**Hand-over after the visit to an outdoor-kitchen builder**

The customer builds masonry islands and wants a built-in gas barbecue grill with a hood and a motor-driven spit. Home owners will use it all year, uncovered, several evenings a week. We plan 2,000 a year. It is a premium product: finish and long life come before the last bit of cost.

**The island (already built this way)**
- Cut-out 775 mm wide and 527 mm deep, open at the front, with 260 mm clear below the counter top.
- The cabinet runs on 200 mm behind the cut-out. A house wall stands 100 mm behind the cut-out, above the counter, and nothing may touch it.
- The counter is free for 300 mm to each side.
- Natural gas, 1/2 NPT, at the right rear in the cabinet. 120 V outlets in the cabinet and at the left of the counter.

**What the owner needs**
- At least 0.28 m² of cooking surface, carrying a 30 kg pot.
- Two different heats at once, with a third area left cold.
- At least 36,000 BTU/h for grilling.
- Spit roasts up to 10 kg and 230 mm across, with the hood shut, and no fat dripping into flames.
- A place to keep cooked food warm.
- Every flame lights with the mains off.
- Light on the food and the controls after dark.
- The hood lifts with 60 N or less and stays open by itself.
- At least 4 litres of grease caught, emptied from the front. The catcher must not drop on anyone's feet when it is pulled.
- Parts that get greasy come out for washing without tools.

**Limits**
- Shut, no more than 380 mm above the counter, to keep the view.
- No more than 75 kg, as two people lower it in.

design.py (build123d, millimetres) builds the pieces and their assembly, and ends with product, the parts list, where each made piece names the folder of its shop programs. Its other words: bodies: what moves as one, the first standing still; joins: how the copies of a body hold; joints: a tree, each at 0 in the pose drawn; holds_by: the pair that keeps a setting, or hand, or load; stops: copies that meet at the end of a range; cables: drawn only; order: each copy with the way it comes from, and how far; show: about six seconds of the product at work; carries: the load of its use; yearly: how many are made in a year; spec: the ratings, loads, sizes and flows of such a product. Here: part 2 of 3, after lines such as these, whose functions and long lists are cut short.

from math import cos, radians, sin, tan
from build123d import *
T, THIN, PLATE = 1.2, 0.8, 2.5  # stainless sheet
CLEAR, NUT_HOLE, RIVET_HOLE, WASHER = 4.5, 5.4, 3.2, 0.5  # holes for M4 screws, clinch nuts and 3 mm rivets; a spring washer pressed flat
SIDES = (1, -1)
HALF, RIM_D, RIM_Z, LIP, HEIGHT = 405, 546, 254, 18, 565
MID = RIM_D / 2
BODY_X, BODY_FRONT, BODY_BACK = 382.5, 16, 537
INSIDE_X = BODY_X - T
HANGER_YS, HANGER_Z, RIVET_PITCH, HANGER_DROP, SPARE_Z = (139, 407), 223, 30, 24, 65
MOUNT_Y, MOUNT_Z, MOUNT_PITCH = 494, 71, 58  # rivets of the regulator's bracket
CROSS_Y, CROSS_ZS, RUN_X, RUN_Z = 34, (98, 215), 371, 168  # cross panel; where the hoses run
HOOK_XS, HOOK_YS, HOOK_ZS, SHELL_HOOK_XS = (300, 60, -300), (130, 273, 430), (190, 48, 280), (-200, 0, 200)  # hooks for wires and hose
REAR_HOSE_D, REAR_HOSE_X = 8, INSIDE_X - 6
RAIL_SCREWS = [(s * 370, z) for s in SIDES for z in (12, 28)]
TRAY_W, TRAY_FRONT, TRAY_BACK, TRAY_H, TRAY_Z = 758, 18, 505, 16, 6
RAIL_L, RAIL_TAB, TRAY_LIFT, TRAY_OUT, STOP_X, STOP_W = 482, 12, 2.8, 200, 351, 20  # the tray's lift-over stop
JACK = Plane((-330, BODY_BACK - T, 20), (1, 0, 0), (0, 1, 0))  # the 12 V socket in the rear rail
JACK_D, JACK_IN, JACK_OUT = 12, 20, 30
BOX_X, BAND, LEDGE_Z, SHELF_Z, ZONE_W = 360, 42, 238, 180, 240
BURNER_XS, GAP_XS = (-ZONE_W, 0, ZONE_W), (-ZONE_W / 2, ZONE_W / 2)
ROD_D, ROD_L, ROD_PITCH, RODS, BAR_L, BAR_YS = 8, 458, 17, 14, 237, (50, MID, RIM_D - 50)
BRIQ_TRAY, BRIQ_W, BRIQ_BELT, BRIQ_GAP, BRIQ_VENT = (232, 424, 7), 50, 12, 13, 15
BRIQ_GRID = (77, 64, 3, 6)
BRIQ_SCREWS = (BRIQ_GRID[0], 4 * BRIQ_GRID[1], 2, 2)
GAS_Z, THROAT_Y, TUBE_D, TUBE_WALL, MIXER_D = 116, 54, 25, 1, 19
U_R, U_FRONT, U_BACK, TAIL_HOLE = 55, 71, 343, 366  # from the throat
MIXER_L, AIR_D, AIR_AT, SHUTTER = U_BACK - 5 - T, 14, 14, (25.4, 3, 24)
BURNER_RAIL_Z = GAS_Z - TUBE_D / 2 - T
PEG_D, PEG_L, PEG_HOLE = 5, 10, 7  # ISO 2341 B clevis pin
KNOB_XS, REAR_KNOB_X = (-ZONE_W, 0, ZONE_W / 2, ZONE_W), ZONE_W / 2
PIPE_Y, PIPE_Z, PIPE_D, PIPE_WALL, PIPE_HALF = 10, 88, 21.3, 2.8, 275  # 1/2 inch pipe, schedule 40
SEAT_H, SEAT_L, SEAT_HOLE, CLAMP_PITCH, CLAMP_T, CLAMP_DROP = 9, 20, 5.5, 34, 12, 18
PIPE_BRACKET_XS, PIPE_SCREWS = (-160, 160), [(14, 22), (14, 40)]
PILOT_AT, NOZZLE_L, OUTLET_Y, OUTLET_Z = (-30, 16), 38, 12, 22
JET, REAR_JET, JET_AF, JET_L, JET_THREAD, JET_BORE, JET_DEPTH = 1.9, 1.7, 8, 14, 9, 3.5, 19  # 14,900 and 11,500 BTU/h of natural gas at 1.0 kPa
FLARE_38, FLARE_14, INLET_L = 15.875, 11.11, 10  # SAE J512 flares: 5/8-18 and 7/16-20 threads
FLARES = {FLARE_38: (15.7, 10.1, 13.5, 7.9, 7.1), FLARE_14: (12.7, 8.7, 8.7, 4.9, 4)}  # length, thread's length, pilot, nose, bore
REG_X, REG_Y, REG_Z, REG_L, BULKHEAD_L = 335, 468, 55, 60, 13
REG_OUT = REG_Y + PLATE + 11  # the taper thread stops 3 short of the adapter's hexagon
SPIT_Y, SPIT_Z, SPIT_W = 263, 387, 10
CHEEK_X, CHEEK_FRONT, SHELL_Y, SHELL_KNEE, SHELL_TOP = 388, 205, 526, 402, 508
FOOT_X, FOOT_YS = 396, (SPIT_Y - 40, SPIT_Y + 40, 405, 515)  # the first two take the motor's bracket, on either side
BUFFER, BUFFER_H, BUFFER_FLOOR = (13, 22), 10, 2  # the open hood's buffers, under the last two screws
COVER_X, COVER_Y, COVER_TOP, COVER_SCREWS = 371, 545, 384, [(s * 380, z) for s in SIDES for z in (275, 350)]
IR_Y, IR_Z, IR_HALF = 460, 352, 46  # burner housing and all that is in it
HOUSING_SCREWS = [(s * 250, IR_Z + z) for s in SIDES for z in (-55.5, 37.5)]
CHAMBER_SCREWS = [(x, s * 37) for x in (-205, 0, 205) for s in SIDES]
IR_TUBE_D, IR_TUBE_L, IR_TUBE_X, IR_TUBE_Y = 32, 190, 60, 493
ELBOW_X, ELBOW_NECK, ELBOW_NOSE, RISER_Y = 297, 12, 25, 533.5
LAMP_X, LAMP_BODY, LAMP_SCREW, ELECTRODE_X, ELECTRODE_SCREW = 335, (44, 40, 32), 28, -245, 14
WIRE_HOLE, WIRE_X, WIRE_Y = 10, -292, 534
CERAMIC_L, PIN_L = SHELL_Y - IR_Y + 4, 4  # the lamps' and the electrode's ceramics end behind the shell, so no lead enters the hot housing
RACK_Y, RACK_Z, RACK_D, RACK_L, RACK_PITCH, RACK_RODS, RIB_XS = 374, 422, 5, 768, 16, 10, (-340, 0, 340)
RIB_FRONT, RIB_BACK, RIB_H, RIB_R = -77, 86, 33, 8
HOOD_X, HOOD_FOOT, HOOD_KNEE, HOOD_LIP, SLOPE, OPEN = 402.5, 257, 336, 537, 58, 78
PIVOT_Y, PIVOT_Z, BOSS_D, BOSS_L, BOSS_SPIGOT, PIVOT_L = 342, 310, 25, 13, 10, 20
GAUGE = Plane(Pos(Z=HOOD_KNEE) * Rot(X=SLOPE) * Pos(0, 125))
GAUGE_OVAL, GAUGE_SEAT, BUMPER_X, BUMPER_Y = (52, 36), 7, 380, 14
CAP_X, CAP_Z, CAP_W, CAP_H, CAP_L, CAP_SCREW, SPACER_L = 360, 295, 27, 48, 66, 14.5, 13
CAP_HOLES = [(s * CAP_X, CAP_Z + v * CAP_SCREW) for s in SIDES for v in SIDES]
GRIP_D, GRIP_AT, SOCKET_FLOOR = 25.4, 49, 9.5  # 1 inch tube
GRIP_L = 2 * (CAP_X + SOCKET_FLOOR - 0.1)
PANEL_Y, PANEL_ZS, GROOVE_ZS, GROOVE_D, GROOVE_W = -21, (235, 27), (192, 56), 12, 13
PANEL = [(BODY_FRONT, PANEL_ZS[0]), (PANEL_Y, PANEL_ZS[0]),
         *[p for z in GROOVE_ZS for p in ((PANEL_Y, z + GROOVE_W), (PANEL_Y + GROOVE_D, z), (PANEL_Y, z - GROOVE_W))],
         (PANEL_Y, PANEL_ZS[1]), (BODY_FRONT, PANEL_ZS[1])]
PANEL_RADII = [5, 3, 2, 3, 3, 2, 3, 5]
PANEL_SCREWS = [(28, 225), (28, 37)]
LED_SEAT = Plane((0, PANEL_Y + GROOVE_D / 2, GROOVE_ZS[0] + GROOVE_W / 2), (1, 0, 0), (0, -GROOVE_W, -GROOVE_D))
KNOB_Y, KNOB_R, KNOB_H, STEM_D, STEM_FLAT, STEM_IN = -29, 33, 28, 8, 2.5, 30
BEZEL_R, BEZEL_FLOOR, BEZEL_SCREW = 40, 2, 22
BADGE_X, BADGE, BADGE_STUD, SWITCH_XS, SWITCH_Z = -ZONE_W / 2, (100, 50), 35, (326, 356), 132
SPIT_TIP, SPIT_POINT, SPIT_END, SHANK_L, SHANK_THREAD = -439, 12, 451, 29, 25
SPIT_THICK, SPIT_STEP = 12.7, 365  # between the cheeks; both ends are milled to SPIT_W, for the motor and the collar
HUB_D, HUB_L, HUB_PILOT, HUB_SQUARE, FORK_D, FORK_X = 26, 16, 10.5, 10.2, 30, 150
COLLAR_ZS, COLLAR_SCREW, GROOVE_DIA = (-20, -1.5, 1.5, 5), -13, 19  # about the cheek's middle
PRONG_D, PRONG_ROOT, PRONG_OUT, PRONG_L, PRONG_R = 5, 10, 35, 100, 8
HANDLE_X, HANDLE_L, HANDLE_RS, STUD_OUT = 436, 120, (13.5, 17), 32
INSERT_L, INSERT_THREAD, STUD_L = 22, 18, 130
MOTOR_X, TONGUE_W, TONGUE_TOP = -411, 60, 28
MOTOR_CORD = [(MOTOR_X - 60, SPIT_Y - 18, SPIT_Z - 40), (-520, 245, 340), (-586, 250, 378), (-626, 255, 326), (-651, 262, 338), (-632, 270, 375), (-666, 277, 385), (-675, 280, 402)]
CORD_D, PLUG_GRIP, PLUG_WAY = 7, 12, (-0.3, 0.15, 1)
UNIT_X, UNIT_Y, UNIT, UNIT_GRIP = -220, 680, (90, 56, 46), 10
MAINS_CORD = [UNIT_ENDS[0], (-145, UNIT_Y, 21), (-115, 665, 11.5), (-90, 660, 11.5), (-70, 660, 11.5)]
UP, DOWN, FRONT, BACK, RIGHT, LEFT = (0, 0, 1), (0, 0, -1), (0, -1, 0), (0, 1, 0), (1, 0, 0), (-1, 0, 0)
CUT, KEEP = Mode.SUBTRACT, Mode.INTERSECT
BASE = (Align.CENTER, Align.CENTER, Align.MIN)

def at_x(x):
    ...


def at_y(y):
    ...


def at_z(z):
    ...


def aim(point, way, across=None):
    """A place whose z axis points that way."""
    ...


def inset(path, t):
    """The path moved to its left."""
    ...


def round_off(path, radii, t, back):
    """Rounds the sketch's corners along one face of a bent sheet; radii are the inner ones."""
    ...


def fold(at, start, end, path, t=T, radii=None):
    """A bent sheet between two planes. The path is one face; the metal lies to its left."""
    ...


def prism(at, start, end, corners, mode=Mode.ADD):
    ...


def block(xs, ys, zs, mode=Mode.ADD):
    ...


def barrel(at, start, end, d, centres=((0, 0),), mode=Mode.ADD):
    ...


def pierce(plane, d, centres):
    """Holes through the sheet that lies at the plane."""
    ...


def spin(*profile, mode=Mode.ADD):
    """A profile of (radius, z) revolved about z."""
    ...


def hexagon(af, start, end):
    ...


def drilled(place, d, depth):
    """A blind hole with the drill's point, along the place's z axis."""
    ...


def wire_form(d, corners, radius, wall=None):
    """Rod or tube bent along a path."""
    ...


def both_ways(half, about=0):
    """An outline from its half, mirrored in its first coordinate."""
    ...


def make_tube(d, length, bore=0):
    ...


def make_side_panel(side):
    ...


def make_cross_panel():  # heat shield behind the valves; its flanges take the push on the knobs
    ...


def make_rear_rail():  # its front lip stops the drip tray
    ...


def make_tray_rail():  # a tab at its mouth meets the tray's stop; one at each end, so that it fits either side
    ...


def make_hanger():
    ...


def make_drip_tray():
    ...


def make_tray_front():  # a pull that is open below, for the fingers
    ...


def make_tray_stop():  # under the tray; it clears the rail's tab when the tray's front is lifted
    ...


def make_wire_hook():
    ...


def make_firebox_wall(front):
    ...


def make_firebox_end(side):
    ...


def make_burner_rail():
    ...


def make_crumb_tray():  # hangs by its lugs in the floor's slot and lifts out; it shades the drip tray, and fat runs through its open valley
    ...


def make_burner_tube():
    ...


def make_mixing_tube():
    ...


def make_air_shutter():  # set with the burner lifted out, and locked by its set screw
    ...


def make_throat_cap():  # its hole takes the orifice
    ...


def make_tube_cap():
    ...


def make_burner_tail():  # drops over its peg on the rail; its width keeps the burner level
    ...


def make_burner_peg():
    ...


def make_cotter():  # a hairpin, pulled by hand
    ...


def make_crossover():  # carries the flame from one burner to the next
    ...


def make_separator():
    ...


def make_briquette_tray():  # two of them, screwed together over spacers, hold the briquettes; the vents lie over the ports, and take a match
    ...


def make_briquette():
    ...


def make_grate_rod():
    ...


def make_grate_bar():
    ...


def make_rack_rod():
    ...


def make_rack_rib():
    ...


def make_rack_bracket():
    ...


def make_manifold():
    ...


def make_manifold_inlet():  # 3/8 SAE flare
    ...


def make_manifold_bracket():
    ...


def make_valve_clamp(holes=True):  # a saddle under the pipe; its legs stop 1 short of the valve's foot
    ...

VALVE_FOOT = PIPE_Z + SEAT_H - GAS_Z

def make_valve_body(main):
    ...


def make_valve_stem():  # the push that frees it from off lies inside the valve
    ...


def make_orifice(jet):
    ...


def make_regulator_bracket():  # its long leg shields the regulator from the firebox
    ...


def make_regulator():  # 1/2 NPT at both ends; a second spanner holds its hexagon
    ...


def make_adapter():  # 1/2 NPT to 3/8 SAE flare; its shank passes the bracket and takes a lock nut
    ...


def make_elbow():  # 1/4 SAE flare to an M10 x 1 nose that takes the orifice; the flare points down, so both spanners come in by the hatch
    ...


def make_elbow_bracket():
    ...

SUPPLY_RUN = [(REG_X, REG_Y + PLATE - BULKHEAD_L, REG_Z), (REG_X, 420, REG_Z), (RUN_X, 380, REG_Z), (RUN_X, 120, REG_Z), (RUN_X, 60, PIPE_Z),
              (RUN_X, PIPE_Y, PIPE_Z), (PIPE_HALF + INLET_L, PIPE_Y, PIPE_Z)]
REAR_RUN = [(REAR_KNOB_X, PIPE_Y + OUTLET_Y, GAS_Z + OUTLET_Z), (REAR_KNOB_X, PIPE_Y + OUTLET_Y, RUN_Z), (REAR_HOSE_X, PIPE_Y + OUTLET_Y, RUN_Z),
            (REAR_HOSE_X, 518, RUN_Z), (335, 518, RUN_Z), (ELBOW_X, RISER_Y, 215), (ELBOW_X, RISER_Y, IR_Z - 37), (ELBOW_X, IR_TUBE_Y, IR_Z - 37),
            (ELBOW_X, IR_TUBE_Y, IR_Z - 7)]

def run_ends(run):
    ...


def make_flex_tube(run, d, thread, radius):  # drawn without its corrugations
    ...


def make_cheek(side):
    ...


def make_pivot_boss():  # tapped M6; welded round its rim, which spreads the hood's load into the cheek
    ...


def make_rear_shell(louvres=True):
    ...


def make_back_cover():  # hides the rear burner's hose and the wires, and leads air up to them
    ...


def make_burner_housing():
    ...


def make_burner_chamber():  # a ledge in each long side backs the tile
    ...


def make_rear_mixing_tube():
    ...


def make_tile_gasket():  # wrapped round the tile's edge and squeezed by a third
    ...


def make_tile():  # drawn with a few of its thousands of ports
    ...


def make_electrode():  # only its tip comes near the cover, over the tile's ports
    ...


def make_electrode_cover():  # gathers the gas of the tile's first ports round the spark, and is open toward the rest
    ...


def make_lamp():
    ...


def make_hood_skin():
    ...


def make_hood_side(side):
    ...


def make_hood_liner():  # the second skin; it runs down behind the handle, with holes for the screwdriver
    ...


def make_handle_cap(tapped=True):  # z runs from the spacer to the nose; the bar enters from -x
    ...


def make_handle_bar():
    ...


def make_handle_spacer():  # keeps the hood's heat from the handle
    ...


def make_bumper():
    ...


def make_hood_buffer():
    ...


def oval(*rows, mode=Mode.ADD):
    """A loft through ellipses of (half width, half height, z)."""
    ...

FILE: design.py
def make_gauge_bezel():
    with BuildPart() as part:
        oval((*GAUGE_OVAL, 0), (*GAUGE_OVAL, 2), (45, 30, 10))
        oval((49.5, 33.6, 0), (46, 30.6, GAUGE_SEAT - 2), mode=CUT)
        oval((39.7, 25.7, GAUGE_SEAT), (40, 26, 10), mode=CUT)
        spin((0, 0), (7.3, 0), (7.6, GAUGE_SEAT - 1), (0, GAUGE_SEAT - 1))
        spin((0, 0), (5.15, 0), (5.6, GAUGE_SEAT), (0, GAUGE_SEAT), mode=CUT)
        fillet(part.edges().filter_by_position(Axis.Z, GAUGE_SEAT - 2.1, GAUGE_SEAT + 0.1).filter_by(lambda edge: edge.length > 40), 0.6)
    return part.part

def make_thermometer():
    with BuildPart() as part:
        oval((39, 25, 0), (39, 25, 5))
        oval((34, 20, 2.5), (34, 20, 5), mode=CUT)
        barrel(at_z, 2.5, 5, 4)
        with Locations(Pos(Z=2.5) * Rot(Z=150)):  # needle
            Box(22, 2, 2, align=(Align.MIN, Align.CENTER, Align.MIN))
        barrel(at_z, -18, 0, 10)
        barrel(at_z, -55, -18, 4)
    return part.part


# ---- Control panel

def make_control_panel(led_holes=True):
    with BuildPart() as part:
        fold(at_x, -HALF, HALF, PANEL, radii=PANEL_RADII)
        pierce(at_y(PANEL_Y), 14, [(x, GAS_Z) for x in KNOB_XS])
        pierce(at_y(PANEL_Y), NUT_HOLE, [(x + s * BEZEL_SCREW, GAS_Z) for x in KNOB_XS for s in SIDES])
        pierce(at_y(PANEL_Y), 3.4, [(BADGE_X + s * BADGE_STUD, GAS_Z) for s in SIDES])
        pierce(at_y(PANEL_Y), 16.2, [(x, SWITCH_Z) for x in SWITCH_XS])
        if led_holes:
            pierce(LED_SEAT, 5, [(x, 0) for x in KNOB_XS])
    return part.part


def make_panel_end(side):
    x, inner = BODY_X + T - HALF, inset(PANEL, T)
    inner[0], inner[-1] = (Vector(4, p.Y) for p in (inner[0], inner[-1]))
    with BuildPart() as part:
        with BuildSketch(at_x(0)):
            Polygon(*inner, align=None)
            round_off(inner, PANEL_RADII, T, True)
        extrude(amount=T, dir=(-1, 0, 0))
        fold(at_z, inner[-1].Y, inner[0].Y, [(0, 4), (0, BODY_FRONT), (x, BODY_FRONT), (x, 38)])
        pierce(at_x(x), CLEAR, PANEL_SCREWS)
    return part.part if side > 0 else part.part.mirror(Plane.YZ)


def d_section(more):
    """The 8 mm D stem at its tip, larger all round by so much."""
    with BuildSketch(at_z(STEM_IN)) as section:
        Circle(STEM_D / 2 + more)
        with Locations((0, -STEM_FLAT - more - 2)):
            Rectangle(STEM_D + 1, 4, mode=CUT)
    return section.sketch


def make_knob_clip():  # springs between knob and stem, and follows the seat's draft
    with BuildPart() as part:
        extrude(d_section(0.5), -11, taper=-0.6)
        extrude(d_section(-0.1), -11, mode=CUT)
        block((-0.5, 0.5), (0, STEM_D), (0, STEM_IN), CUT)
    return part.part


def make_knob():
    with BuildPart() as part:
        with BuildSketch(Plane.XZ) as section:
            with BuildLine():
                crown, rim, under, hub = (0, KNOB_H + 5), (KNOB_R - 0.5, KNOB_H), (KNOB_R - 2.6, KNOB_H - 1.7), (7.3, KNOB_H + 2.4)
                TangentArc(crown, rim, tangent=(1, 0))
                Polyline(rim, (KNOB_R, 0), (KNOB_R - 2, 0), under)
                RadiusArc(under, hub, -106)
                Polyline(hub, (7, 18), (0, 18), crown)
            make_face()
            fillet(section.vertices().filter_by_position(Axis.Y, 20, KNOB_H + 3), 1)
        revolve(axis=Axis.Z)
        extrude(d_section(0.35), -STEM_IN, taper=-0.6, mode=CUT)  # for the spring clip
        with Locations(Pos(0, 20, KNOB_H + 2) * Rot(X=-11)):  # pointer
            Cone(6.7, 7.6, 3, align=BASE, mode=CUT)
    return part.part


def make_knob_bezel():
    r = BEZEL_R
    with BuildPart() as part:
        spin((7, 0), (r - 4.4, 0), (r - 4.1, 7), (r - 2.5, 7), (r - 2, 0), (r, 0), (r - 0.3, 7.5), (r - 2.5, 10), (r - 5.7, 10), (r - 6, BEZEL_FLOOR), (7, BEZEL_FLOOR))
        fillet(part.edges().filter_by(GeomType.CIRCLE).filter_by_position(Axis.Z, 1, 11).filter_by(lambda edge: edge.radius > 20), 0.5)
        pierce(at_z(0), CLEAR, [(s * BEZEL_SCREW, 0) for s in SIDES])
    return part.part


def make_badge():
    with BuildPart() as part:
        with BuildSketch():
            RectangleRounded(*BADGE, 1.5)
        extrude(amount=3, taper=2)
        with BuildSketch(at_z(3)):
            RectangleRounded(BADGE[0] - 7, BADGE[1] - 7, 1)
        extrude(amount=-1, taper=10, mode=CUT)
        with Locations(*[aim((s * BADGE_STUD, 0, 0), (0, 0, -1)) for s in SIDES]):
            Cone(1.55, 1.45, 5, align=BASE)
    return part.part


def make_switch():
    with BuildPart() as part:
        spin((0, -22), (8, -22), (8, 0), (10, 0), (9, 2), (6.5, 2), (6.5, 1), (6, 1), (6, 2.5), (0, 2.5))
        barrel(at_z, -29, -22, 2, [(-4, 0), (4, 0)])
    return part.part


def make_led():
    with BuildPart() as part:
        spin((0, 0.8), (3.2, 0.6), (3.2, 0), (2.5, 0), (2.5, -T), (2.85, -T), (2.3, -5), (2.3, -9), (0, -9))
        barrel(at_z, -13, -9, 0.8, [(-1.3, 0), (1.3, 0)])
    return part.part


def make_transformer():
    with BuildPart() as part:
        Box(*UNIT, align=BASE)
        fillet(part.edges(), 4)
        barrel(at_x, -UNIT[0] / 2 - UNIT_GRIP, UNIT[0] / 2 + UNIT_GRIP, 11, [(0, UNIT[2] / 2)])  # cord grips
    return part.part


def make_lead_socket():
    with BuildPart() as part:
        barrel(at_z, 6 - JACK_IN, 0, JACK_D)
        barrel(at_z, 0, 3, 17)
        barrel(at_z, -JACK_IN, 6 - JACK_IN, 2, [(-2.5, 0), (2.5, 0)])
        barrel(at_z, -6, 3, 9, mode=CUT)
    return part.part


def make_lead_plug():
    with BuildPart() as part:
        spin((0, -6), (4.5, -6), (4.5, 3), (7.5, 3), (7.5, 18), (4, JACK_OUT), (0, JACK_OUT))
    return part.part


# ---- Rotisserie; its round pieces have z along the spit

def make_spit():  # pointed to pierce the meat, and threaded M10 for the handle
    r, thick, shoulder = SPIT_W / 2, SPIT_THICK / 2, SPIT_END - SHANK_L
    with BuildPart() as part:
        block((-r, r), (-r, r), (SPIT_TIP, shoulder))
        spin((0, SPIT_TIP), (1, SPIT_TIP), (r + 2.5, SPIT_TIP + SPIT_POINT), (r + 2.5, shoulder), (0, shoulder), mode=KEEP)
        spin((0, shoulder), (r, shoulder), (r, SPIT_END - 1), (r - 1, SPIT_END), (0, SPIT_END))
        block((-thick, thick), (-thick, thick), (-SPIT_STEP, SPIT_STEP))
    return part.part


def spit_hole(screw_z, more=0):
    """The broached square, wider by so much than at the spit's ends, and M5 for the screw that locks it."""
    Hole((HUB_PILOT + more) / 2)
    Box(HUB_SQUARE + more, HUB_SQUARE + more, 60, mode=CUT)
    barrel(at_y, 0, HUB_D, 5, [(0, screw_z)], CUT)


def make_spit_collar():  # its set screw lies flush, so it passes the cheek's slot at any angle
    with BuildPart() as part:
        for start, end, d in zip(COLLAR_ZS, COLLAR_ZS[1:], (HUB_D, GROOVE_DIA, HUB_D)):
            barrel(at_z, start, end, d)
        spit_hole(COLLAR_SCREW)
    return part.part


def make_fork_hub():
    with BuildPart() as part:
        Cylinder(FORK_D / 2, HUB_L)
        spit_hole(0, SPIT_THICK - SPIT_W)
        for s in SIDES:
            drilled(aim((s * FORK_D / 2, 0, 0), (-s, 0, 0)), PRONG_D + 0.1, FORK_D / 2 - PRONG_ROOT)
    return part.part


def make_prong():
    with BuildPart() as part:
        wire_form(PRONG_D, [(PRONG_ROOT, 0, 0), (PRONG_OUT, 0, 0), (PRONG_OUT, 0, -PRONG_L)], PRONG_R)
        chamfer(part.faces().filter_by(GeomType.PLANE).edges(), 2)
    return part.part


def make_handle_insert(tapped=True):
    with BuildPart() as part:
        hexagon(14, 0, 9)
        barrel(at_z, 9, 13, 13)
        hexagon(14, 13, INSERT_L)
        if tapped:
            barrel(at_z, 0, INSERT_THREAD, SPIT_W, mode=CUT)
    return part.part


def make_spit_handle():
    small, large = HANDLE_RS
    with BuildPart() as part:
        spin((0, 0), (small - 2, 0), (small, 3), (large, HANDLE_L), (0, HANDLE_L))
        add(make_handle_insert(tapped=False), mode=CUT)
        barrel(at_z, HANDLE_L + STUD_OUT - STUD_L, HANDLE_L, 6, mode=CUT)
        with PolarLocations(small + 2.5, 8), Locations(aim((0, 0, 0), (large - small, 0, HANDLE_L))):
            Cylinder(4, 3 * HANDLE_L, mode=CUT)
    return part.part


def make_motor_bracket():
    foot = RIM_Z + T - SPIT_Z
    with BuildPart() as part:
        fold(at_y, -53, 53, [(0, TONGUE_TOP + 1), (0, foot), (-CHEEK_X - 2 - MOTOR_X, foot)], PLATE)
        prism(at_x, -1, 30, both_ways([(54, foot - 1), (54, -45), (TONGUE_W / 2, -45), (TONGUE_W / 2, TONGUE_TOP), (12, TONGUE_TOP), (12, -12)]), KEEP)
        pierce(at_z(foot), CLEAR, [(-FOOT_X - MOTOR_X, y - SPIT_Y) for y in FOOT_YS[:2]])
    return part.part

def make_motor():
    with BuildPart() as part:
        with BuildSketch(at_x(0)):
            RectangleRounded(92, 120, 10)
        extrude(amount=-42)
        extrude(part.faces().sort_by(Axis.X)[0], 9, taper=45)
        block((0, 5), (-37, 37), (-42, TONGUE_TOP + 5))  # pocket for the bracket's tongue
        block((0, PLATE + 0.4), (-TONGUE_W / 2 - 0.3, TONGUE_W / 2 + 0.3), (-45, TONGUE_TOP), CUT)
        barrel(at_x, -34, 5, 18, mode=CUT)
        barrel(at_x, -33.9, -29.9, 22, mode=CUT)
        block((-55, -50), (14, 28), (-46, -30))  # rocker switch
        barrel(at_x, -60, -50, 10, [(-18, -40)])  # cord grip
    return part.part


def make_motor_socket():
    with BuildPart() as part:
        spin((0, -33.8), (10.9, -33.8), (10.9, -30), (8.95, -30), (8.95, -1), (0, -1))
        block((-5.25, 5.25), (-5.25, 5.25), (-30, 0), CUT)
    return part.part

def cord_line():
    return Edge.make_spline([Vector(p) for p in MOTOR_CORD], [Vector(LEFT), Vector(PLUG_WAY)])


def make_motor_cord():  # its sheath
    with BuildPart() as part:
        with BuildSketch(Plane(MOTOR_CORD[0], z_dir=LEFT)):
            Circle(CORD_D / 2)
        sweep(path=cord_line())
        with Locations(aim(MOTOR_CORD[-1], PLUG_WAY)):
            Cylinder(CORD_D / 2, PLUG_GRIP, align=BASE)
    return part.part


def make_plug(earthed):  # NEMA 5-15P with its earth pin, 1-15P without
    with BuildPart() as part:
        barrel(at_z, 0, 18, 11)
        barrel(at_z, 0, PLUG_GRIP, CORD_D, mode=CUT)
        with BuildSketch(at_z(18)):
            RectangleRounded(26, 23, 5)
        extrude(amount=32)
        for s in SIDES:
            block((s * 5.6, s * 7.1), (-7, -0.7), (50, 66))
        if earthed:
            barrel(at_z, 50, 70, 4.8, [(0, 8)])
    return part.part


# ---- Standard parts

def make_screw(d, length, head, high, point):
    with BuildPart() as part:
        spin((0, -length), (d / 2 - point / 2, -length), (d / 2, point - length), (d / 2, 0), (head / 2, 0), (head / 2, high / 2), (head * 0.32, high), (0, high))
        with Locations((0, 0, high)):
            Box(d, d / 5, high, mode=CUT)
            Box(d / 5, d, high, mode=CUT)
    return part.part


def make_button_screw():
    with BuildPart() as part:
        spin((0, -6), (1.6, -6), (2, -5.5), (2, 0), (3.8, 0), (3.5, 0.9), (1.6, 2.2), (0, 2.2))
        with BuildSketch(at_z(0.9)):
            RegularPolygon(1.25, 6, major_radius=False)
        extrude(amount=2, mode=CUT)
    return part.part


def make_nut(d, af, high):
    with BuildPart() as part:
        hexagon(af, 0, high)
        Hole(d / 2)
    return part.part


def make_clinch_nut():
    with BuildPart() as part:
        spin((2, -0.9), (NUT_HOLE / 2, -0.9), (NUT_HOLE / 2, 0), (3.95, 0), (3.95, 2), (2, 2))
    return part.part


def make_rivet(grip):
    with BuildPart() as part:
        spin((0, 1.8), (1.6, 1.3), (2.6, 0), (1.5, 0), (1.5, -grip), (2.6, -grip), (1.6, -grip - 1.3), (0, -grip - 1.8))
    return part.part


def make_pivot_screw():  # it passes the tapped boss and takes a jam nut
    with BuildPart() as part:
        spin((0, -PIVOT_L), (3, -PIVOT_L), (3, 0), (4, 0), (4, 2), (6.5, 2), (6.5, 4.3), (5.7, 5.1), (0, 5.1))
        block((-7, 7), (-0.8, 0.8), (3.6, 6), CUT)
    return part.part


def make_thumb_screw():
    with BuildPart() as part:
        spin((0, 0), (2.5, 0), (2.5, 12), (10, 12), (10, 16), (0, 16))
    return part.part


def make_grommet():
    r = WIRE_HOLE / 2
    with BuildPart() as part:
        spin((3.5, 1.5), (r + 2, 1.5), (r + 2, 0), (r, 0), (r, -T), (r + 0.8, -T), (r - 0.5, -T - 2), (3.5, -T - 2))
    return part.part


def make_o_ring():
    with BuildPart() as part:
        Torus(3.75, 0.75)
    return part.part


def fixing(sheet, way, *points, grip=T):
    """Screws whose heads look that way. At each point they clamp so much metal to the sheet, which has a clinch nut behind."""
    return [(sheet, aim(point, way), grip) for point in points]


ENDS, PANELS = ("Right firebox end-1", "Left firebox end-1"), ("Right side panel-1", "Left side panel-1")
FIXINGS = {
    "Rail": fixing("Rear rail-1", BACK, *[(x, BODY_BACK - T, z) for x, z in RAIL_SCREWS]),
    "Hanger": [f for k, s in enumerate(SIDES) for n, y in enumerate(HANGER_YS, 2 * k + 1) for f in fixing(f"Hanger-{n}", (-s, 0, 0), (s * (BOX_X + T), y, HANGER_Z - HANGER_DROP))],
    "Manifold": fixing("Cross panel-1", FRONT, *[(x + u, CROSS_Y, PIPE_Z + v) for x in PIPE_BRACKET_XS for u, v in PIPE_SCREWS]),
    "Foot": fixing(ENDS[0], UP, *[(FOOT_X, y, RIM_Z) for y in FOOT_YS[:3]]) + fixing(ENDS[1], UP, (-FOOT_X, FOOT_YS[2], RIM_Z)),
    "Buffer": [f for s, end in zip(SIDES, ENDS) for f in fixing(end, UP, (s * FOOT_X, FOOT_YS[3], RIM_Z), grip=T + BUFFER_FLOOR)],
    "Motor": fixing(ENDS[1], UP, *[(-FOOT_X, y, RIM_Z) for y in FOOT_YS[:2]], grip=T + PLATE + WASHER),
    "Cover": fixing("Rear shell-1", BACK, *[(x, SHELL_Y, z) for x, z in COVER_SCREWS]),
    "Housing": fixing("Burner housing-1", BACK, *[(x, SHELL_Y - T, z) for x, z in HOUSING_SCREWS]),
    "Chamber": [f for k, (x, z) in enumerate(CHAMBER_SCREWS) for f in fixing("Burner chamber-1", FRONT, (x, IR_Y, IR_Z + z), grip=T + T * (k < 2))],
    "Electrode": fixing("Burner housing-1", FRONT, (ELECTRODE_X, IR_Y - T, IR_Z + ELECTRODE_SCREW)),
    "Lamp": fixing("Burner housing-1", FRONT, *[(s * LAMP_X, IR_Y - T, IR_Z + v * LAMP_SCREW) for s in SIDES for v in SIDES]),
    "Panel": [f for s, side in zip(SIDES, PANELS) for f in fixing(side, (s, 0, 0), *[(s * BODY_X, y, z) for y, z in PANEL_SCREWS])],
    "Bezel": fixing("Control panel-1", FRONT, *[(x + s * BEZEL_SCREW, PANEL_Y, GAS_Z) for x in KNOB_XS for s in SIDES], grip=BEZEL_FLOOR),
}
NUTS = [(sheet, place * Pos(Z=-T) * Rot(X=180)) for screws in FIXINGS.values() for sheet, place, _ in screws]

if __name__ == "__main__":
    def heads(job):
        return [place * Pos(Z=grip) for _, place, grip in FIXINGS[job]]

    def hand(s, x, y=0, z=0):
        """At the right, or turned round at the left."""
        return Pos(s * x, y, z) * Rot(Z=0 if s > 0 else 180)

    def on_panel(x, z=GAS_Z, y=PANEL_Y):
        return aim((x, y, z), FRONT, RIGHT)

    def on_spit(x):
        return aim((x, SPIT_Y, SPIT_Z), RIGHT, BACK)

    screw, long_screw, briquette_screw, clamp_screw = (make_screw(4, length, 8, 3.1, 0.5) for length in (6, 8, 20, 35))
    shutter_screw, bar_screw, collar_screw = (make_tube(d, length).mirror(Plane.XY) for d, length in ((3, 3), (4, 8), (5, 8)))
    cap_screw, button_screw, pivot_nut, briquette_nut = make_screw(5, 35, 9.5, 3.7, 0.6), make_button_screw(), make_nut(6, 10, 5.2), make_nut(4, 7, 3.2)
    tray_stop, peg, cotter, sleeve = make_tray_stop(), make_burner_peg(), make_cotter(), make_tube(8, BRIQ_GAP, 4.3)
    rivet, long_rivet, o_ring, knob_clip = make_rivet(2 * T), make_rivet(T + PLATE), make_o_ring(), make_knob_clip()
    thin_nut, switch_nut, thumb_screw, pivot_screw = make_nut(10, 16, 5), make_nut(16, 19, 3), make_thumb_screw(), make_pivot_screw()
    clinch_nut, washer, cap_washer = make_clinch_nut(), make_tube(9, WASHER, 4.3), make_tube(10, WASHER, 5.3)
    tray_rail, hanger, hook, separator, crossover = make_tray_rail(), make_hanger(), make_wire_hook(), make_separator(), make_crossover()
    burner_tube, mixing_tube, shutter, tail = make_burner_tube(), make_mixing_tube(), make_air_shutter(), make_burner_tail()
    tube_cap, throat_cap, wave_washer, push_nut = make_tube_cap(), make_throat_cap(), make_tube(16, WASHER, 8.4), make_tube(9.7, 0.4, 3)
    briquette_tray, briquette, grate_rod, grate_bar = make_briquette_tray(), make_briquette(), make_grate_rod(), make_grate_bar()
    rack_rod, rack_rib, rack_bracket, boss, lamp = make_rack_rod(), make_rack_rib(), make_rack_bracket(), make_pivot_boss(), make_lamp()
    pipe_bracket, clamp, valve, stem, orifice = make_manifold_bracket(), make_valve_clamp(), make_valve_body(True), make_valve_stem(), make_orifice(JET)
    buffer, cap, spacer, bumper = make_hood_buffer(), make_handle_cap(), make_handle_spacer(), make_bumper()
    knob, bezel, switch, led, hub, prong = make_knob(), make_knob_bezel(), make_switch(), make_led(), make_fork_hub(), make_prong()
    forks = [aim((s * FORK_X, SPIT_Y, SPIT_Z), (s, 0, 0), (0, s, 0)) for s in SIDES]
    collar, ir = on_spit(CHEEK_X - T / 2) * Rot(Z=90), Pos(0, IR_Y, IR_Z)
    tails = [Pos(x, THROAT_Y + TAIL_HOLE, BURNER_RAIL_Z) for x in BURNER_XS]
    posts = [Pos(x, MID, SHELF_Z) * place for x in BURNER_XS for place in GridLocations(*BRIQ_SCREWS)]
    behind_caps = [aim((x, T, z), BACK) for x, z in CAP_HOLES]

    assembly = Compound(children=[
        Pos(BODY_X) * make_side_panel(1),  # Right side panel-1
        Pos(-BODY_X) * make_side_panel(-1),  # Left side panel-1
        Pos(0, CROSS_Y) * make_cross_panel(),  # Cross panel-1
        Pos() * make_rear_rail(),  # Rear rail-1
        *[place * screw for place in heads("Rail")],  # Rail screw
        *[hand(s, INSIDE_X, TRAY_FRONT + RAIL_L / 2, TRAY_Z) * tray_rail for s in SIDES],  # Tray rail
        *[hand(s, INSIDE_X, y, HANGER_Z) * hanger for s in SIDES for y in HANGER_YS],  # Hanger
        *[aim((s * BODY_X, y + v * RIVET_PITCH / 2, HANGER_Z), (s, 0, 0)) * rivet for s in SIDES for y in HANGER_YS for v in SIDES],  # Hanger rivet
        *[aim((BODY_X, MOUNT_Y, MOUNT_Z + v * MOUNT_PITCH / 2), RIGHT) * long_rivet for v in SIDES],  # Bracket rivet
        *[place * clinch_nut for _, place in NUTS],  # Clinch nut
        *[Pos(x, CROSS_Y, HOOK_ZS[0]) * Rot(Z=90) * hook for x in HOOK_XS],  # Wire hook
        *[hand(-1, INSIDE_X, y, HOOK_ZS[1]) * hook for y in HOOK_YS],  # Wire hook
        *[Pos(INSIDE_X, y, RUN_Z - REAR_HOSE_D / 2) * hook for y in HOOK_YS],  # Wire hook
        *[Pos(x, SHELL_Y, HOOK_ZS[2]) * Rot(Z=-90) * hook for x in SHELL_HOOK_XS],  # Wire hook
        Pos(0, (TRAY_FRONT + TRAY_BACK) / 2, TRAY_Z) * make_drip_tray(),  # Drip tray-1
        Pos() * make_tray_front(),  # Tray front-1
        *[Pos(s * STOP_X, TRAY_FRONT + RAIL_TAB + TRAY_OUT + STOP_W / 2, TRAY_Z - PLATE) * tray_stop for s in SIDES],  # Tray stop
        Pos() * make_firebox_wall(True),  # Firebox front-1
        hand(-1, 0, RIM_D) * make_firebox_wall(False),  # Firebox back-1
        Pos(0, MID) * make_firebox_end(1),  # Right firebox end-1
        Pos(0, MID) * make_firebox_end(-1),  # Left firebox end-1
        *[place * screw for place in heads("Hanger")],  # Hanger screw
        Pos(0, THROAT_Y + TAIL_HOLE, BURNER_RAIL_Z) * make_burner_rail(),  # Burner rail-1
        Pos(0, MID) * make_crumb_tray(),  # Crumb tray-1
        *[Pos(x, THROAT_Y, GAS_Z) * burner_tube for x in BURNER_XS],  # Burner tube
        *[aim((x, THROAT_Y + T, GAS_Z), BACK, RIGHT) * mixing_tube for x in BURNER_XS],  # Mixing tube
        *[aim((x, THROAT_Y, GAS_Z), BACK) * throat_cap for x in BURNER_XS],  # Throat cap
        *[aim((x + s * U_R, THROAT_Y + U_FRONT, GAS_Z), FRONT) * tube_cap for x in BURNER_XS for s in SIDES],  # Tube cap
        aim((-PIPE_HALF, PIPE_Y, PIPE_Z), LEFT) * tube_cap,  # Tube cap-7
        *[aim((x, THROAT_Y + AIR_AT, GAS_Z), BACK, RIGHT) * shutter for x in BURNER_XS],  # Air shutter
        *[Pos(x, THROAT_Y + AIR_AT, GAS_Z + MIXER_D / 2 + 3) * shutter_screw for x in BURNER_XS],  # Shutter screw
        *[place * tail for place in tails],  # Burner tail
        *[place * Pos(Z=-T) * peg for place in tails],  # Burner peg
        *[place * Pos(Z=PEG_HOLE - T) * cotter for place in tails],  # Cotter pin
        *[Pos(x, MID, GAS_Z) * crossover for x in GAP_XS],  # Crossover
        *[Pos(x, MID, SHELF_Z) * separator for x in GAP_XS],  # Separator
        *[Pos(x, MID, SHELF_Z + k * (BRIQ_GAP + 2 * THIN)) * Rot(Y=180 * k) * briquette_tray for x in BURNER_XS for k in (0, 1)],  # Briquette tray
        *[Pos(x, MID, SHELF_Z + THIN) * place * briquette for x in BURNER_XS for place in GridLocations(*BRIQ_GRID)],  # Briquette
        *[place * Pos(Z=THIN) * sleeve for place in posts],  # Briquette spacer
        *[place * Pos(Z=BRIQ_GAP + 2 * THIN) * briquette_screw for place in posts],  # Briquette screw
        *[place * Rot(X=180) * briquette_nut for place in posts],  # Briquette nut
        *[aim((x - BAR_L / 2, y, LEDGE_Z + ROD_D / 2), RIGHT) * grate_bar for x in BURNER_XS for y in BAR_YS],  # Grate bar
        *[Pos(x, MID - ROD_L / 2, RIM_Z - ROD_D / 2) * place * Rot(X=-90) * grate_rod for x in BURNER_XS for place in GridLocations(ROD_PITCH, 0, RODS, 1)],  # Grate rod
        Pos(0, PIPE_Y, PIPE_Z) * make_manifold(),  # Manifold-1
        aim((PIPE_HALF, PIPE_Y, PIPE_Z), RIGHT) * make_manifold_inlet(),  # Manifold inlet-1
        *[Pos(x, PIPE_Y, PIPE_Z) * pipe_bracket for x in PIPE_BRACKET_XS],  # Manifold bracket
        *[place * screw for place in heads("Manifold")],  # Manifold screw
        *[Pos(x, PIPE_Y, PIPE_Z + SEAT_H + 0.575) * o_ring for x in KNOB_XS],  # Valve seal
        *[Pos(x, PIPE_Y, GAS_Z) * valve for x in BURNER_XS],  # Main valve
        Pos(REAR_KNOB_X, PIPE_Y, GAS_Z) * make_valve_body(False),  # Rear valve-1
        *[Pos(x, PIPE_Y, GAS_Z) * stem for x in BURNER_XS],  # Main valve stem
        Pos(REAR_KNOB_X, PIPE_Y, GAS_Z) * stem,  # Rear valve stem-1
        *[Pos(x, PIPE_Y, PIPE_Z) * clamp for x in KNOB_XS],  # Valve clamp
        *[aim((x, PIPE_Y + s * CLAMP_PITCH / 2, PIPE_Z - CLAMP_DROP), DOWN) * clamp_screw for x in KNOB_XS for s in SIDES],  # Clamp screw
        *[aim((x, PIPE_Y + NOZZLE_L, GAS_Z), BACK) * orifice for x in BURNER_XS],  # Main orifice
        Pos(INSIDE_X, MOUNT_Y, MOUNT_Z) * make_regulator_bracket(),  # Regulator bracket-1
        aim((REG_X, REG_OUT, REG_Z), BACK, RIGHT) * make_regulator(),  # Regulator-1
        aim((REG_X, REG_Y + PLATE, REG_Z), FRONT, RIGHT) * make_adapter(),  # Adapter-1
        aim((REG_X, REG_Y, REG_Z), FRONT, RIGHT) * make_nut(FLARE_38, 23.8, 9.5),  # Bulkhead nut-1
        Pos() * make_flex_tube(SUPPLY_RUN, 12, FLARE_38, 25),  # Supply hose-1
        Pos() * make_flex_tube(REAR_RUN, REAR_HOSE_D, FLARE_14, 12),  # Rear burner hose-1
        Pos(CHEEK_X) * make_cheek(1),  # Right cheek-1
        Pos(-CHEEK_X) * make_cheek(-1),  # Left cheek-1
        *[place * screw for place in heads("Foot")],  # Foot screw
        *[place * Pos(Z=-BUFFER_FLOOR) * buffer for place in heads("Buffer")],  # Hood buffer
        *[place * long_screw for place in heads("Buffer")],  # Buffer screw
        *[aim((s * CHEEK_X, PIVOT_Y, PIVOT_Z), (s, 0, 0)) * boss for s in SIDES],  # Pivot boss
        Pos() * make_rear_shell(),  # Rear shell-1
        Pos() * make_back_cover(),  # Back cover-1
        *[place * screw for place in heads("Cover")],  # Cover screw
        ir * make_burner_housing(),  # Burner housing-1
        *[place * screw for place in heads("Housing")],  # Housing screw
        ir * make_tile(),  # Burner tile-1
        ir * make_tile_gasket(),  # Tile gasket-1
        ir * make_burner_chamber(),  # Burner chamber-1
        *[place * screw for place in heads("Chamber")],  # Chamber screw
        aim((IR_TUBE_X, IR_TUBE_Y, IR_Z), RIGHT) * make_rear_mixing_tube(),  # Rear mixing tube-1

        ir * Pos(ELBOW_X - ELBOW_NECK - T) * make_elbow_bracket(),  # Elbow bracket-1
        Pos(ELBOW_X, IR_TUBE_Y, IR_Z) * make_elbow(),  # Elbow-1
        aim((ELBOW_X - ELBOW_NECK - T, IR_TUBE_Y, IR_Z), LEFT) * thin_nut,  # Elbow nut-1
        aim((ELBOW_X - ELBOW_NOSE, IR_TUBE_Y, IR_Z), LEFT) * make_orifice(REAR_JET),  # Rear orifice-1
        ir * Pos(ELECTRODE_X, -T) * make_electrode(),  # Electrode-1
        *[place * screw for place in heads("Electrode")],  # Electrode screw
        ir * Pos(CHAMBER_SCREWS[0][0], -T) * make_electrode_cover(),  # Electrode cover-1

        *[ir * Pos(s * LAMP_X, -T) * lamp for s in SIDES],  # Lamp
        *[place * screw for place in heads("Lamp")],  # Lamp screw
        *[hand(s, CHEEK_X - T, RACK_Y, RACK_Z) * rack_bracket for s in SIDES],  # Rack bracket
        *[Pos(x, RACK_Y, RACK_Z - RACK_D) * rack_rib for x in RIB_XS],  # Rack rib
        *[Pos(-RACK_L / 2, RACK_Y, RACK_Z) * place * Rot(Y=90) * rack_rod for place in GridLocations(0, RACK_PITCH, 1, RACK_RODS)],  # Rack rod
        aim((-RACK_L / 2, RACK_Y + RIB_BACK - RACK_D, RACK_Z + RIB_H - 11), RIGHT) * rack_rod,  # Rack rod-11
        Pos() * make_hood_skin(),  # Hood skin-1
        Pos(HOOD_X - T / 2) * make_hood_side(1),  # Hood side-1
        Pos(T / 2 - HOOD_X) * make_hood_side(-1),  # Left hood side-1
        Pos() * make_hood_liner(),  # Hood liner-1
        *[aim((s * HOOD_X, PIVOT_Y, PIVOT_Z), (s, 0, 0)) * wave_washer for s in SIDES],  # Wave washer
        *[aim((s * (CHEEK_X + BOSS_L), PIVOT_Y, PIVOT_Z), (s, 0, 0)) * pivot_screw for s in SIDES],  # Pivot screw
        *[aim((s * (CHEEK_X - T), PIVOT_Y, PIVOT_Z), (-s, 0, 0)) * pivot_nut for s in SIDES],  # Pivot nut
        *[aim((s * CAP_X, 0, CAP_Z), FRONT, RIGHT) * spacer for s in SIDES],  # Handle spacer
        *[aim((s * CAP_X, -SPACER_L, CAP_Z), FRONT, (s, 0, 0)) * cap for s in SIDES],  # Handle cap
        aim((-GRIP_L / 2, -SPACER_L - GRIP_AT, CAP_Z), RIGHT) * make_handle_bar(),  # Handle bar-1
        *[aim((s * CAP_X, GRIP_D / 2 + 8 - SPACER_L - GRIP_AT, CAP_Z), BACK) * bar_screw for s in SIDES],  # Bar screw
        *[place * cap_washer for place in behind_caps],  # Handle washer
        *[place * Pos(Z=WASHER) * cap_screw for place in behind_caps],  # Handle screw
        *[Pos(s * BUMPER_X, BUMPER_Y, HOOD_FOOT) * bumper for s in SIDES],  # Bumper
        GAUGE.location * make_gauge_bezel(),  # Gauge bezel-1
        GAUGE.offset(GAUGE_SEAT).location * make_thermometer(),  # Thermometer-1
        GAUGE.offset(-T - 5).location * thin_nut,  # Gauge nut-1
        Pos() * make_control_panel(),  # Control panel-1
        Pos(HALF) * make_panel_end(1),  # Right panel end-1
        Pos(-HALF) * make_panel_end(-1),  # Left panel end-1
        *[place * button_screw for place in heads("Panel")],  # Panel screw
        *[on_panel(x) * bezel for x in KNOB_XS],  # Knob bezel
        *[place * screw for place in heads("Bezel")],  # Bezel screw
        *[on_panel(x, y=KNOB_Y) * knob for x in KNOB_XS],  # Knob
        *[on_panel(x, y=KNOB_Y) * knob_clip for x in KNOB_XS],  # Knob clip
        on_panel(BADGE_X) * make_badge(),  # Badge-1
        *[aim((BADGE_X + s * BADGE_STUD, PANEL_Y + T, GAS_Z), BACK) * push_nut for s in SIDES],  # Badge clip
        *[on_panel(x, SWITCH_Z) * switch for x in SWITCH_XS],  # Switch
        *[aim((x, PANEL_Y + T, SWITCH_Z), BACK, UP) * switch_nut for x in SWITCH_XS],  # Switch nut
        *[LED_SEAT.location * Pos(x) * led for x in KNOB_XS],  # Panel LED
        Pos(WIRE_X, WIRE_Y, RIM_Z) * make_grommet(),  # Grommet-1
        JACK.location * make_lead_socket(),  # Lead socket-1
        JACK.offset(-T - 3).location * make_nut(JACK_D, 15, 3),  # Socket nut-1
        JACK.location * make_lead_plug(),  # Lead plug-1
        Pos(UNIT_X, UNIT_Y) * make_transformer(),  # Transformer-1
        on_spit(0) * make_spit(),  # Spit-1
        collar * make_spit_collar(),  # Spit collar-1
        *[place * hub for place in forks],  # Fork hub
        *[place * Rot(Z=turn) * prong for place in forks for turn in (0, 180)],  # Prong
        *[place * aim((0, SPIT_THICK / 2, 0), BACK) * thumb_screw for place in forks],  # Thumb screw
        collar * aim((0, HUB_D / 2, COLLAR_SCREW), BACK) * collar_screw,  # Collar screw-1
        on_spit(HANDLE_X + HANDLE_L + STUD_OUT) * make_tube(6, STUD_L).mirror(Plane.XY),  # Handle stud-1
        on_spit(HANDLE_X) * make_spit_handle(),  # Spit handle-1
        on_spit(HANDLE_X) * make_handle_insert(),  # Handle insert-1
        on_spit(HANDLE_X - 5) * thin_nut,  # Spit nut-1
        Pos(MOTOR_X, SPIT_Y, SPIT_Z) * make_motor_bracket(),  # Motor bracket-1
        *[place * Pos(Z=-WASHER) * washer for place in heads("Motor")],  # Lock washer
        *[place * long_screw for place in heads("Motor")],  # Motor screw
        Pos(MOTOR_X, SPIT_Y, SPIT_Z) * make_motor(),  # Motor-1
        on_spit(MOTOR_X) * make_motor_socket(),  # Motor socket-1
        Pos() * make_motor_cord(),  # Motor cord-1
        aim(MOTOR_CORD[-1], PLUG_WAY) * make_plug(True),  # Motor plug-1
        aim(MAINS_CORD[-1], RIGHT, BACK) * make_plug(False),  # Plug-1
    ])


def some(name, last, first=1):
    return [f"{name}-{n}" for n in range(first, last + 1)]


def put(copies, way=None, travel=30, **more):
    """A sheet with clinch nuts comes as a group, with the nuts pressed in."""
    step = {"put": [f"@{copy} with nuts" if copy in NUTTED else copy for copy in ([copies] if isinstance(copies, str) else copies)], **more}
    return {**step, "from": way, "travel": travel} if way else step


def press_nuts(sheet):
    return group(f"{sheet} with nuts", {"put": [sheet]}, *[put(f"Clinch nut-{n}", list(Plane(place).z_dir), 10) for n, (host, place) in enumerate(NUTS, 1) if host == sheet])


def pair(name, travel=30, per_side=1, inward=False):
    """The right copies from the right, then the left ones from the left."""
    ways = (LEFT, RIGHT) if inward else (RIGHT, LEFT)
    return [put(some(name, (k + 1) * per_side, k * per_side + 1), way, travel) for k, way in enumerate(ways)]


def group(name, *steps):
    return {"group": name, "steps": list(steps)}


def joined(how, one, *others):
    return [[one, other, how] for other in others]


def made(material, finish, *names):
    return {name: {"folder": name.lower().replace(" ", "_"), "material": material, "finish": finish} for name in names}


def bought(what, finish=None, material=None, grams=None, *threads, **more):
    given = {"bought": what, "finish": finish, "material": material, "grams": grams, "threads": list(threads), **more}
    return {key: value for key, value in given.items() if value}


def thread(male, d, pitch, start, end):
    return {"male": male, "d": d, "pitch": pitch, "from": list(start), "to": list(end)}


def flare_nuts(run, d, pitch):
    return [thread(False, d, pitch, (end * Pos(Z=3)).position, (end * Pos(Z=FLARES[d][1])).position) for end in run_ends(run)]


def cable(d, finish, *points):
    points = [Vector(p) for p in points]
    ways = [(b - a).normalized() for a, b in zip([points[0], *points], [*points[1:], points[-1]])]
    return {"d": d, "finish": finish, "through": [["frame", list(p), list(way)] for p, way in zip(points, ways)]}


STEEL, STAINLESS, BRASS, ZINC = "stainless steel 304", "stainless steel", "brass C360", "zinc"
NPT, UNF_58, UNF_716 = 25.4 / 14, 25.4 / 18, 25.4 / 20
MAIN_VALVE, REAR_VALVE = "gas plug valve with piezo pilot igniter, push to turn", "gas plug valve with piezo igniter, push to turn, 1/4 flare outlet"
MOTOR = "earthed spit gear motor 120 V 4 W 3 rpm with thermal fuse, switch, cord and mains plug"
CONNECTOR = "two-pin panel connector 12 V 5 A, splashproof, socket and plug"
HOOD_SIDES = ["Hood side-1", "Left hood side-1"]
VALVES = ["Main valve-1", "Main valve-2", "Rear valve-1", "Main valve-3"]
STEMS = ["Main valve stem-1", "Main valve stem-2", "Rear valve stem-1", "Main valve stem-3"]
BRIQUETTES = BRIQ_GRID[2] * BRIQ_GRID[3]
EARS = [thread(False, 4, 0.7, (0, s * CLAMP_PITCH / 2, VALVE_FOOT), (0, s * CLAMP_PITCH / 2, VALVE_FOOT + 8)) for s in SIDES]
NORMAL = list(GAUGE.z_dir)
NUTTED = list(dict(NUTS))

# Wiring at 12 V: one switch for the two lamps, the other for the four LEDs. The leads are glass-braided, for 250 C, and stay outside the firebox and the rear hood
SOURCE = [JACK.from_local_coords((x, 0, -JACK_IN)) for x in (-2.5, 2.5)]
POLES = [[(x + s * 4, PANEL_Y + 29, SWITCH_Z) for s in SIDES] for x in SWITCH_XS]
LEDS = [[LED_SEAT.from_local_coords((x + s * 1.3, 0, -13)) for s in SIDES] for x in KNOB_XS]
LAMPS = [[x + s * 2 for s in SIDES] for x in (-LAMP_X, LAMP_X)]


def loom(k, first_hook):
    """The k-th lead's way in the hooks: along the cross panel, under its left end, and low along the side panel, away from the fire."""
    x, y, (high, low) = 3 + 2.3 * k - INSIDE_X, CROSS_Y - 3 - 2.3 * k, (z + 3 for z in HOOK_ZS[:2])
    return [*[(at, y, high) for at in HOOK_XS[first_hook:]], (-325, y, high), (x + 4, y - 4, 160), (x, y - 4, 90), (x, 60, low + 8), (x, 105, low),
            *[(x, at, low) for at in HOOK_YS], (x, 460, low), (x + 3, 490, low + 3)]


def riser(dx):
    return [(-370, 522, 100), (-350, 526, 185), *[(WIRE_X + dx, WIRE_Y, z) for z in (225, RIM_Z, 290)]]


def to_source(k):
    return [SOURCE[k] + offset for offset in ((-10, -4, 28), (0, -5, 6), (0, 0, 0))]


def to_pin(x):
    """Up in the back cover's draught to a pin that stands out behind the shell."""
    y = IR_Y - T + CERAMIC_L + PIN_L
    return [(x, y + 6, IR_Z - 25), (x, y + 5, IR_Z - 4), (x, y, IR_Z)]


def across_shell(k):
    """The k-th lead from lamp to lamp: low in the shell's hooks, and behind the hose."""
    z = HOOK_ZS[2] + 3
    return [(-300, 539, z + 8), *[(x, SHELL_Y + 6 + 3 * k, z) for x in SHELL_HOOK_XS], (ELBOW_X - 20, 541, z + 3 * k), (ELBOW_X + 15, 541, z + 8 + 3 * k)]


def link(a, b, *sag):
    a, b = Vector(a), Vector(b)
    return [a, a + sag + (b - a) * 0.15, b + sag + (a - b) * 0.15, b]


WIRES = [
    [POLES[0][1], (330, 12, 150), (330, 12, 180), (322, 28, 193), *loom(0, 0), *to_source(0)], link(POLES[0][1], POLES[1][1], 0, 8, -12),
    [POLES[0][0], (324, 12, 150), (326, 12, 180), (320, 26, 193), *loom(1, 0), *riser(-2.4), *to_pin(LAMPS[0][0])],
    *[[*to_pin(LAMPS[0][k])[::-1], *across_shell(k), *to_pin(LAMPS[1][k])] for k in (0, 1)],
    [*to_source(1)[::-1], *riser(-1), *to_pin(LAMPS[0][1])],
    [POLES[1][0], (355, 12, 150), (330, 8, 190), (270, 4, 212), LEDS[3][0]],
    *[link(a[k], b[k], 0, 6, 4 + 4 * k) for a, b in zip(LEDS, LEDS[1:]) for k in (0, 1)],
    [LEDS[0][1], (-250, 8, 205), (-278, 26, 194), *loom(2, 2), *to_source(1)],
]
IGNITER_LEAD = [(REAR_KNOB_X + PILOT_AT[0], PIPE_Y, GAS_Z + 28), (90, 10, 175), (80, 23, 193), *loom(3, 1), *riser(1.5), *to_pin(ELECTRODE_X)]
MOUTHS = [(x, PIPE_Y + NOZZLE_L + JET_L - 1, GAS_Z) if x in BURNER_XS else (ELBOW_X - ELBOW_NOSE - JET_L + 1, IR_TUBE_Y, IR_Z) for x in KNOB_XS]

product = {
    "name": "Built-in gas barbecue grill",
    "yearly": 2000,
    "pieces": {
        **made(STEEL, STAINLESS, "Right side panel", "Left side panel", "Cross panel", "Rear rail", "Tray rail", "Hanger", "Drip tray", "Tray front", "Tray stop", "Wire hook",
               "Firebox front", "Firebox back", "Right firebox end", "Left firebox end", "Burner rail", "Crumb tray", "Burner tube", "Mixing tube", "Throat cap",
               "Tube cap", "Air shutter", "Burner tail", "Crossover", "Separator", "Briquette tray", "Grate bar", "Grate rod", "Manifold",
               "Manifold inlet", "Manifold bracket", "Valve clamp", "Regulator bracket", "Right cheek", "Left cheek", "Pivot boss",
               "Rear shell", "Back cover", "Burner housing", "Burner chamber", "Rear mixing tube", "Elbow bracket", "Electrode cover",
               "Rack bracket", "Rack rib", "Rack rod", "Hood skin", "Hood side", "Left hood side", "Hood liner", "Handle bar", "Control panel",
               "Right panel end", "Left panel end", "Spit collar", "Fork hub", "Prong", "Motor bracket"),
        "Spit": {"folder": "spit", "material": STEEL, "finish": STAINLESS, "threads": [thread(True, 10, 1.5, (0, 0, SPIT_END), (0, 0, SPIT_END - SHANK_THREAD))]},
        **made(BRASS, "brass", "Main orifice", "Rear orifice"),
        **made(ZINC, "chrome", "Knob", "Knob bezel", "Badge"),
        **made("aluminium A380", "chrome", "Handle cap", "Gauge bezel"),
        **made("bakelite", "black plastic", "Handle spacer", "Spit handle"),
        **made("silicone", "black rubber", "Bumper"),
        **{f"{job} screw": bought({"Motor": "ISO7045 M4x8", "Buffer": "ISO7045 M4x8", "Panel": "ISO7380 M4x6"}.get(job, "ISO7045 M4x6"), STAINLESS, STEEL) for job in FIXINGS},
        **{name: bought(size, STAINLESS, STEEL) for name, size in {
            "Hanger rivet": "RIVET 3x2.4", "Bracket rivet": "RIVET 3x3.7", "Shutter screw": "ISO4026 M3x3", "Bar screw": "ISO4026 M4x8", "Collar screw": "ISO4026 M5x8",
            "Clamp screw": "ISO7045 M4x35", "Lock washer": "DIN137 M4", "Handle screw": "ISO7045 M5x35", "Handle washer": "DIN137 M5",
            "Elbow nut": "ISO4035 M10x1", "Gauge nut": "ISO4035 M10x1", "Wave washer": "DIN137 M8", "Pivot nut": "ISO4032 M6",
            "Briquette screw": "ISO7045 M4x20", "Briquette nut": "ISO4032 M4", "Handle stud": f"ROD M6x{STUD_L}", "Spit nut": "ISO4035 M10"}.items()},
        "Clinch nut": bought("CLINCH M4", STAINLESS, "stainless steel A286"),  # austenitic like the sheet, but harder: the grade that is sold for hot stainless
        "Briquette spacer": bought("spacer sleeve 8 x 4.3 x 13", STAINLESS, STEEL, 4),
        "Burner peg": bought("clevis pin ISO 2341 B 5 x 10", STAINLESS, STEEL, 2),
        "Cotter pin": bought("hairpin cotter clip, 1 mm wire, for a 5 mm pin", STAINLESS, "stainless spring steel 301", 0.4, flexible=True),
        "Hood buffer": bought("recessed silicone bumper 13 x 22 x 10, 50 Shore A, with a steel bush for M4", "black rubber", "silicone", 4),
        "Socket nut": bought("panel nut M12 x 1, 15 across flats", "nickel", "brass", 2, thread(False, JACK_D, 1, (0, 0, 0), (0, 0, 3))),
        "Switch nut": bought("panel nut M16 x 1, 19 across flats", STAINLESS, STEEL, 3, thread(False, 16, 1, (0, 0, 0), (0, 0, 3))),
        "Bulkhead nut": bought("jam nut 5/8-18 UNF", "brass", "brass", 24, thread(False, FLARE_38, UNF_58, (0, 0, 0), (0, 0, 9.5))),
        "Handle insert": bought("closed hexagon moulding insert M10 x 22", "brass", "brass", 18, thread(False, 10, 1.5, (0, 0, 0), (0, 0, INSERT_THREAD))),
        "Tile gasket": bought("ceramic fibre felt strip 3 mm, for 1200 C", "white paint", "ceramic fibre felt", 10),
        "Valve seal": bought("ORING 6x1.5", "black rubber", "rubber FKM"),
        "Pivot screw": bought("slotted shoulder screw M6 x 20, shoulder 8 x 2", STAINLESS, STEEL, 8, thread(True, 6, 1, (0, 0, 0), (0, 0, -PIVOT_L))),
        "Thumb screw": bought("knurled thumb screw DIN 653 M5 x 12", STAINLESS, STEEL, 11, thread(True, 5, 0.8, (0, 0, 12), (0, 0, 0))),
        "Badge clip": bought("push-on clip for a 3 mm stud", STAINLESS, "stainless spring steel 301", 0.2, flexible=True),
        "Knob clip": bought("knob spring clip for an 8 mm D stem", STAINLESS, "stainless spring steel 301", 1, flexible=True),
        "Grommet": bought("silicone grommet for a 10 mm hole", "black rubber", "silicone", 0.3),
        "Briquette": bought("ceramic grill briquette", "#e6dcc3 paint", "ceramic", 70),
        "Burner tile": bought("perforated ceramic infrared burner tile", "#e6d2b5 paint", "ceramic", 300),
        "Main valve": bought(MAIN_VALVE, "brass", "brass", 150, *EARS, thread(False, 6, 0.75, (0, NOZZLE_L, 0), (0, NOZZLE_L - JET_THREAD - 2, 0))),
        "Main valve stem": bought(MAIN_VALVE, "brass", "brass", 40),
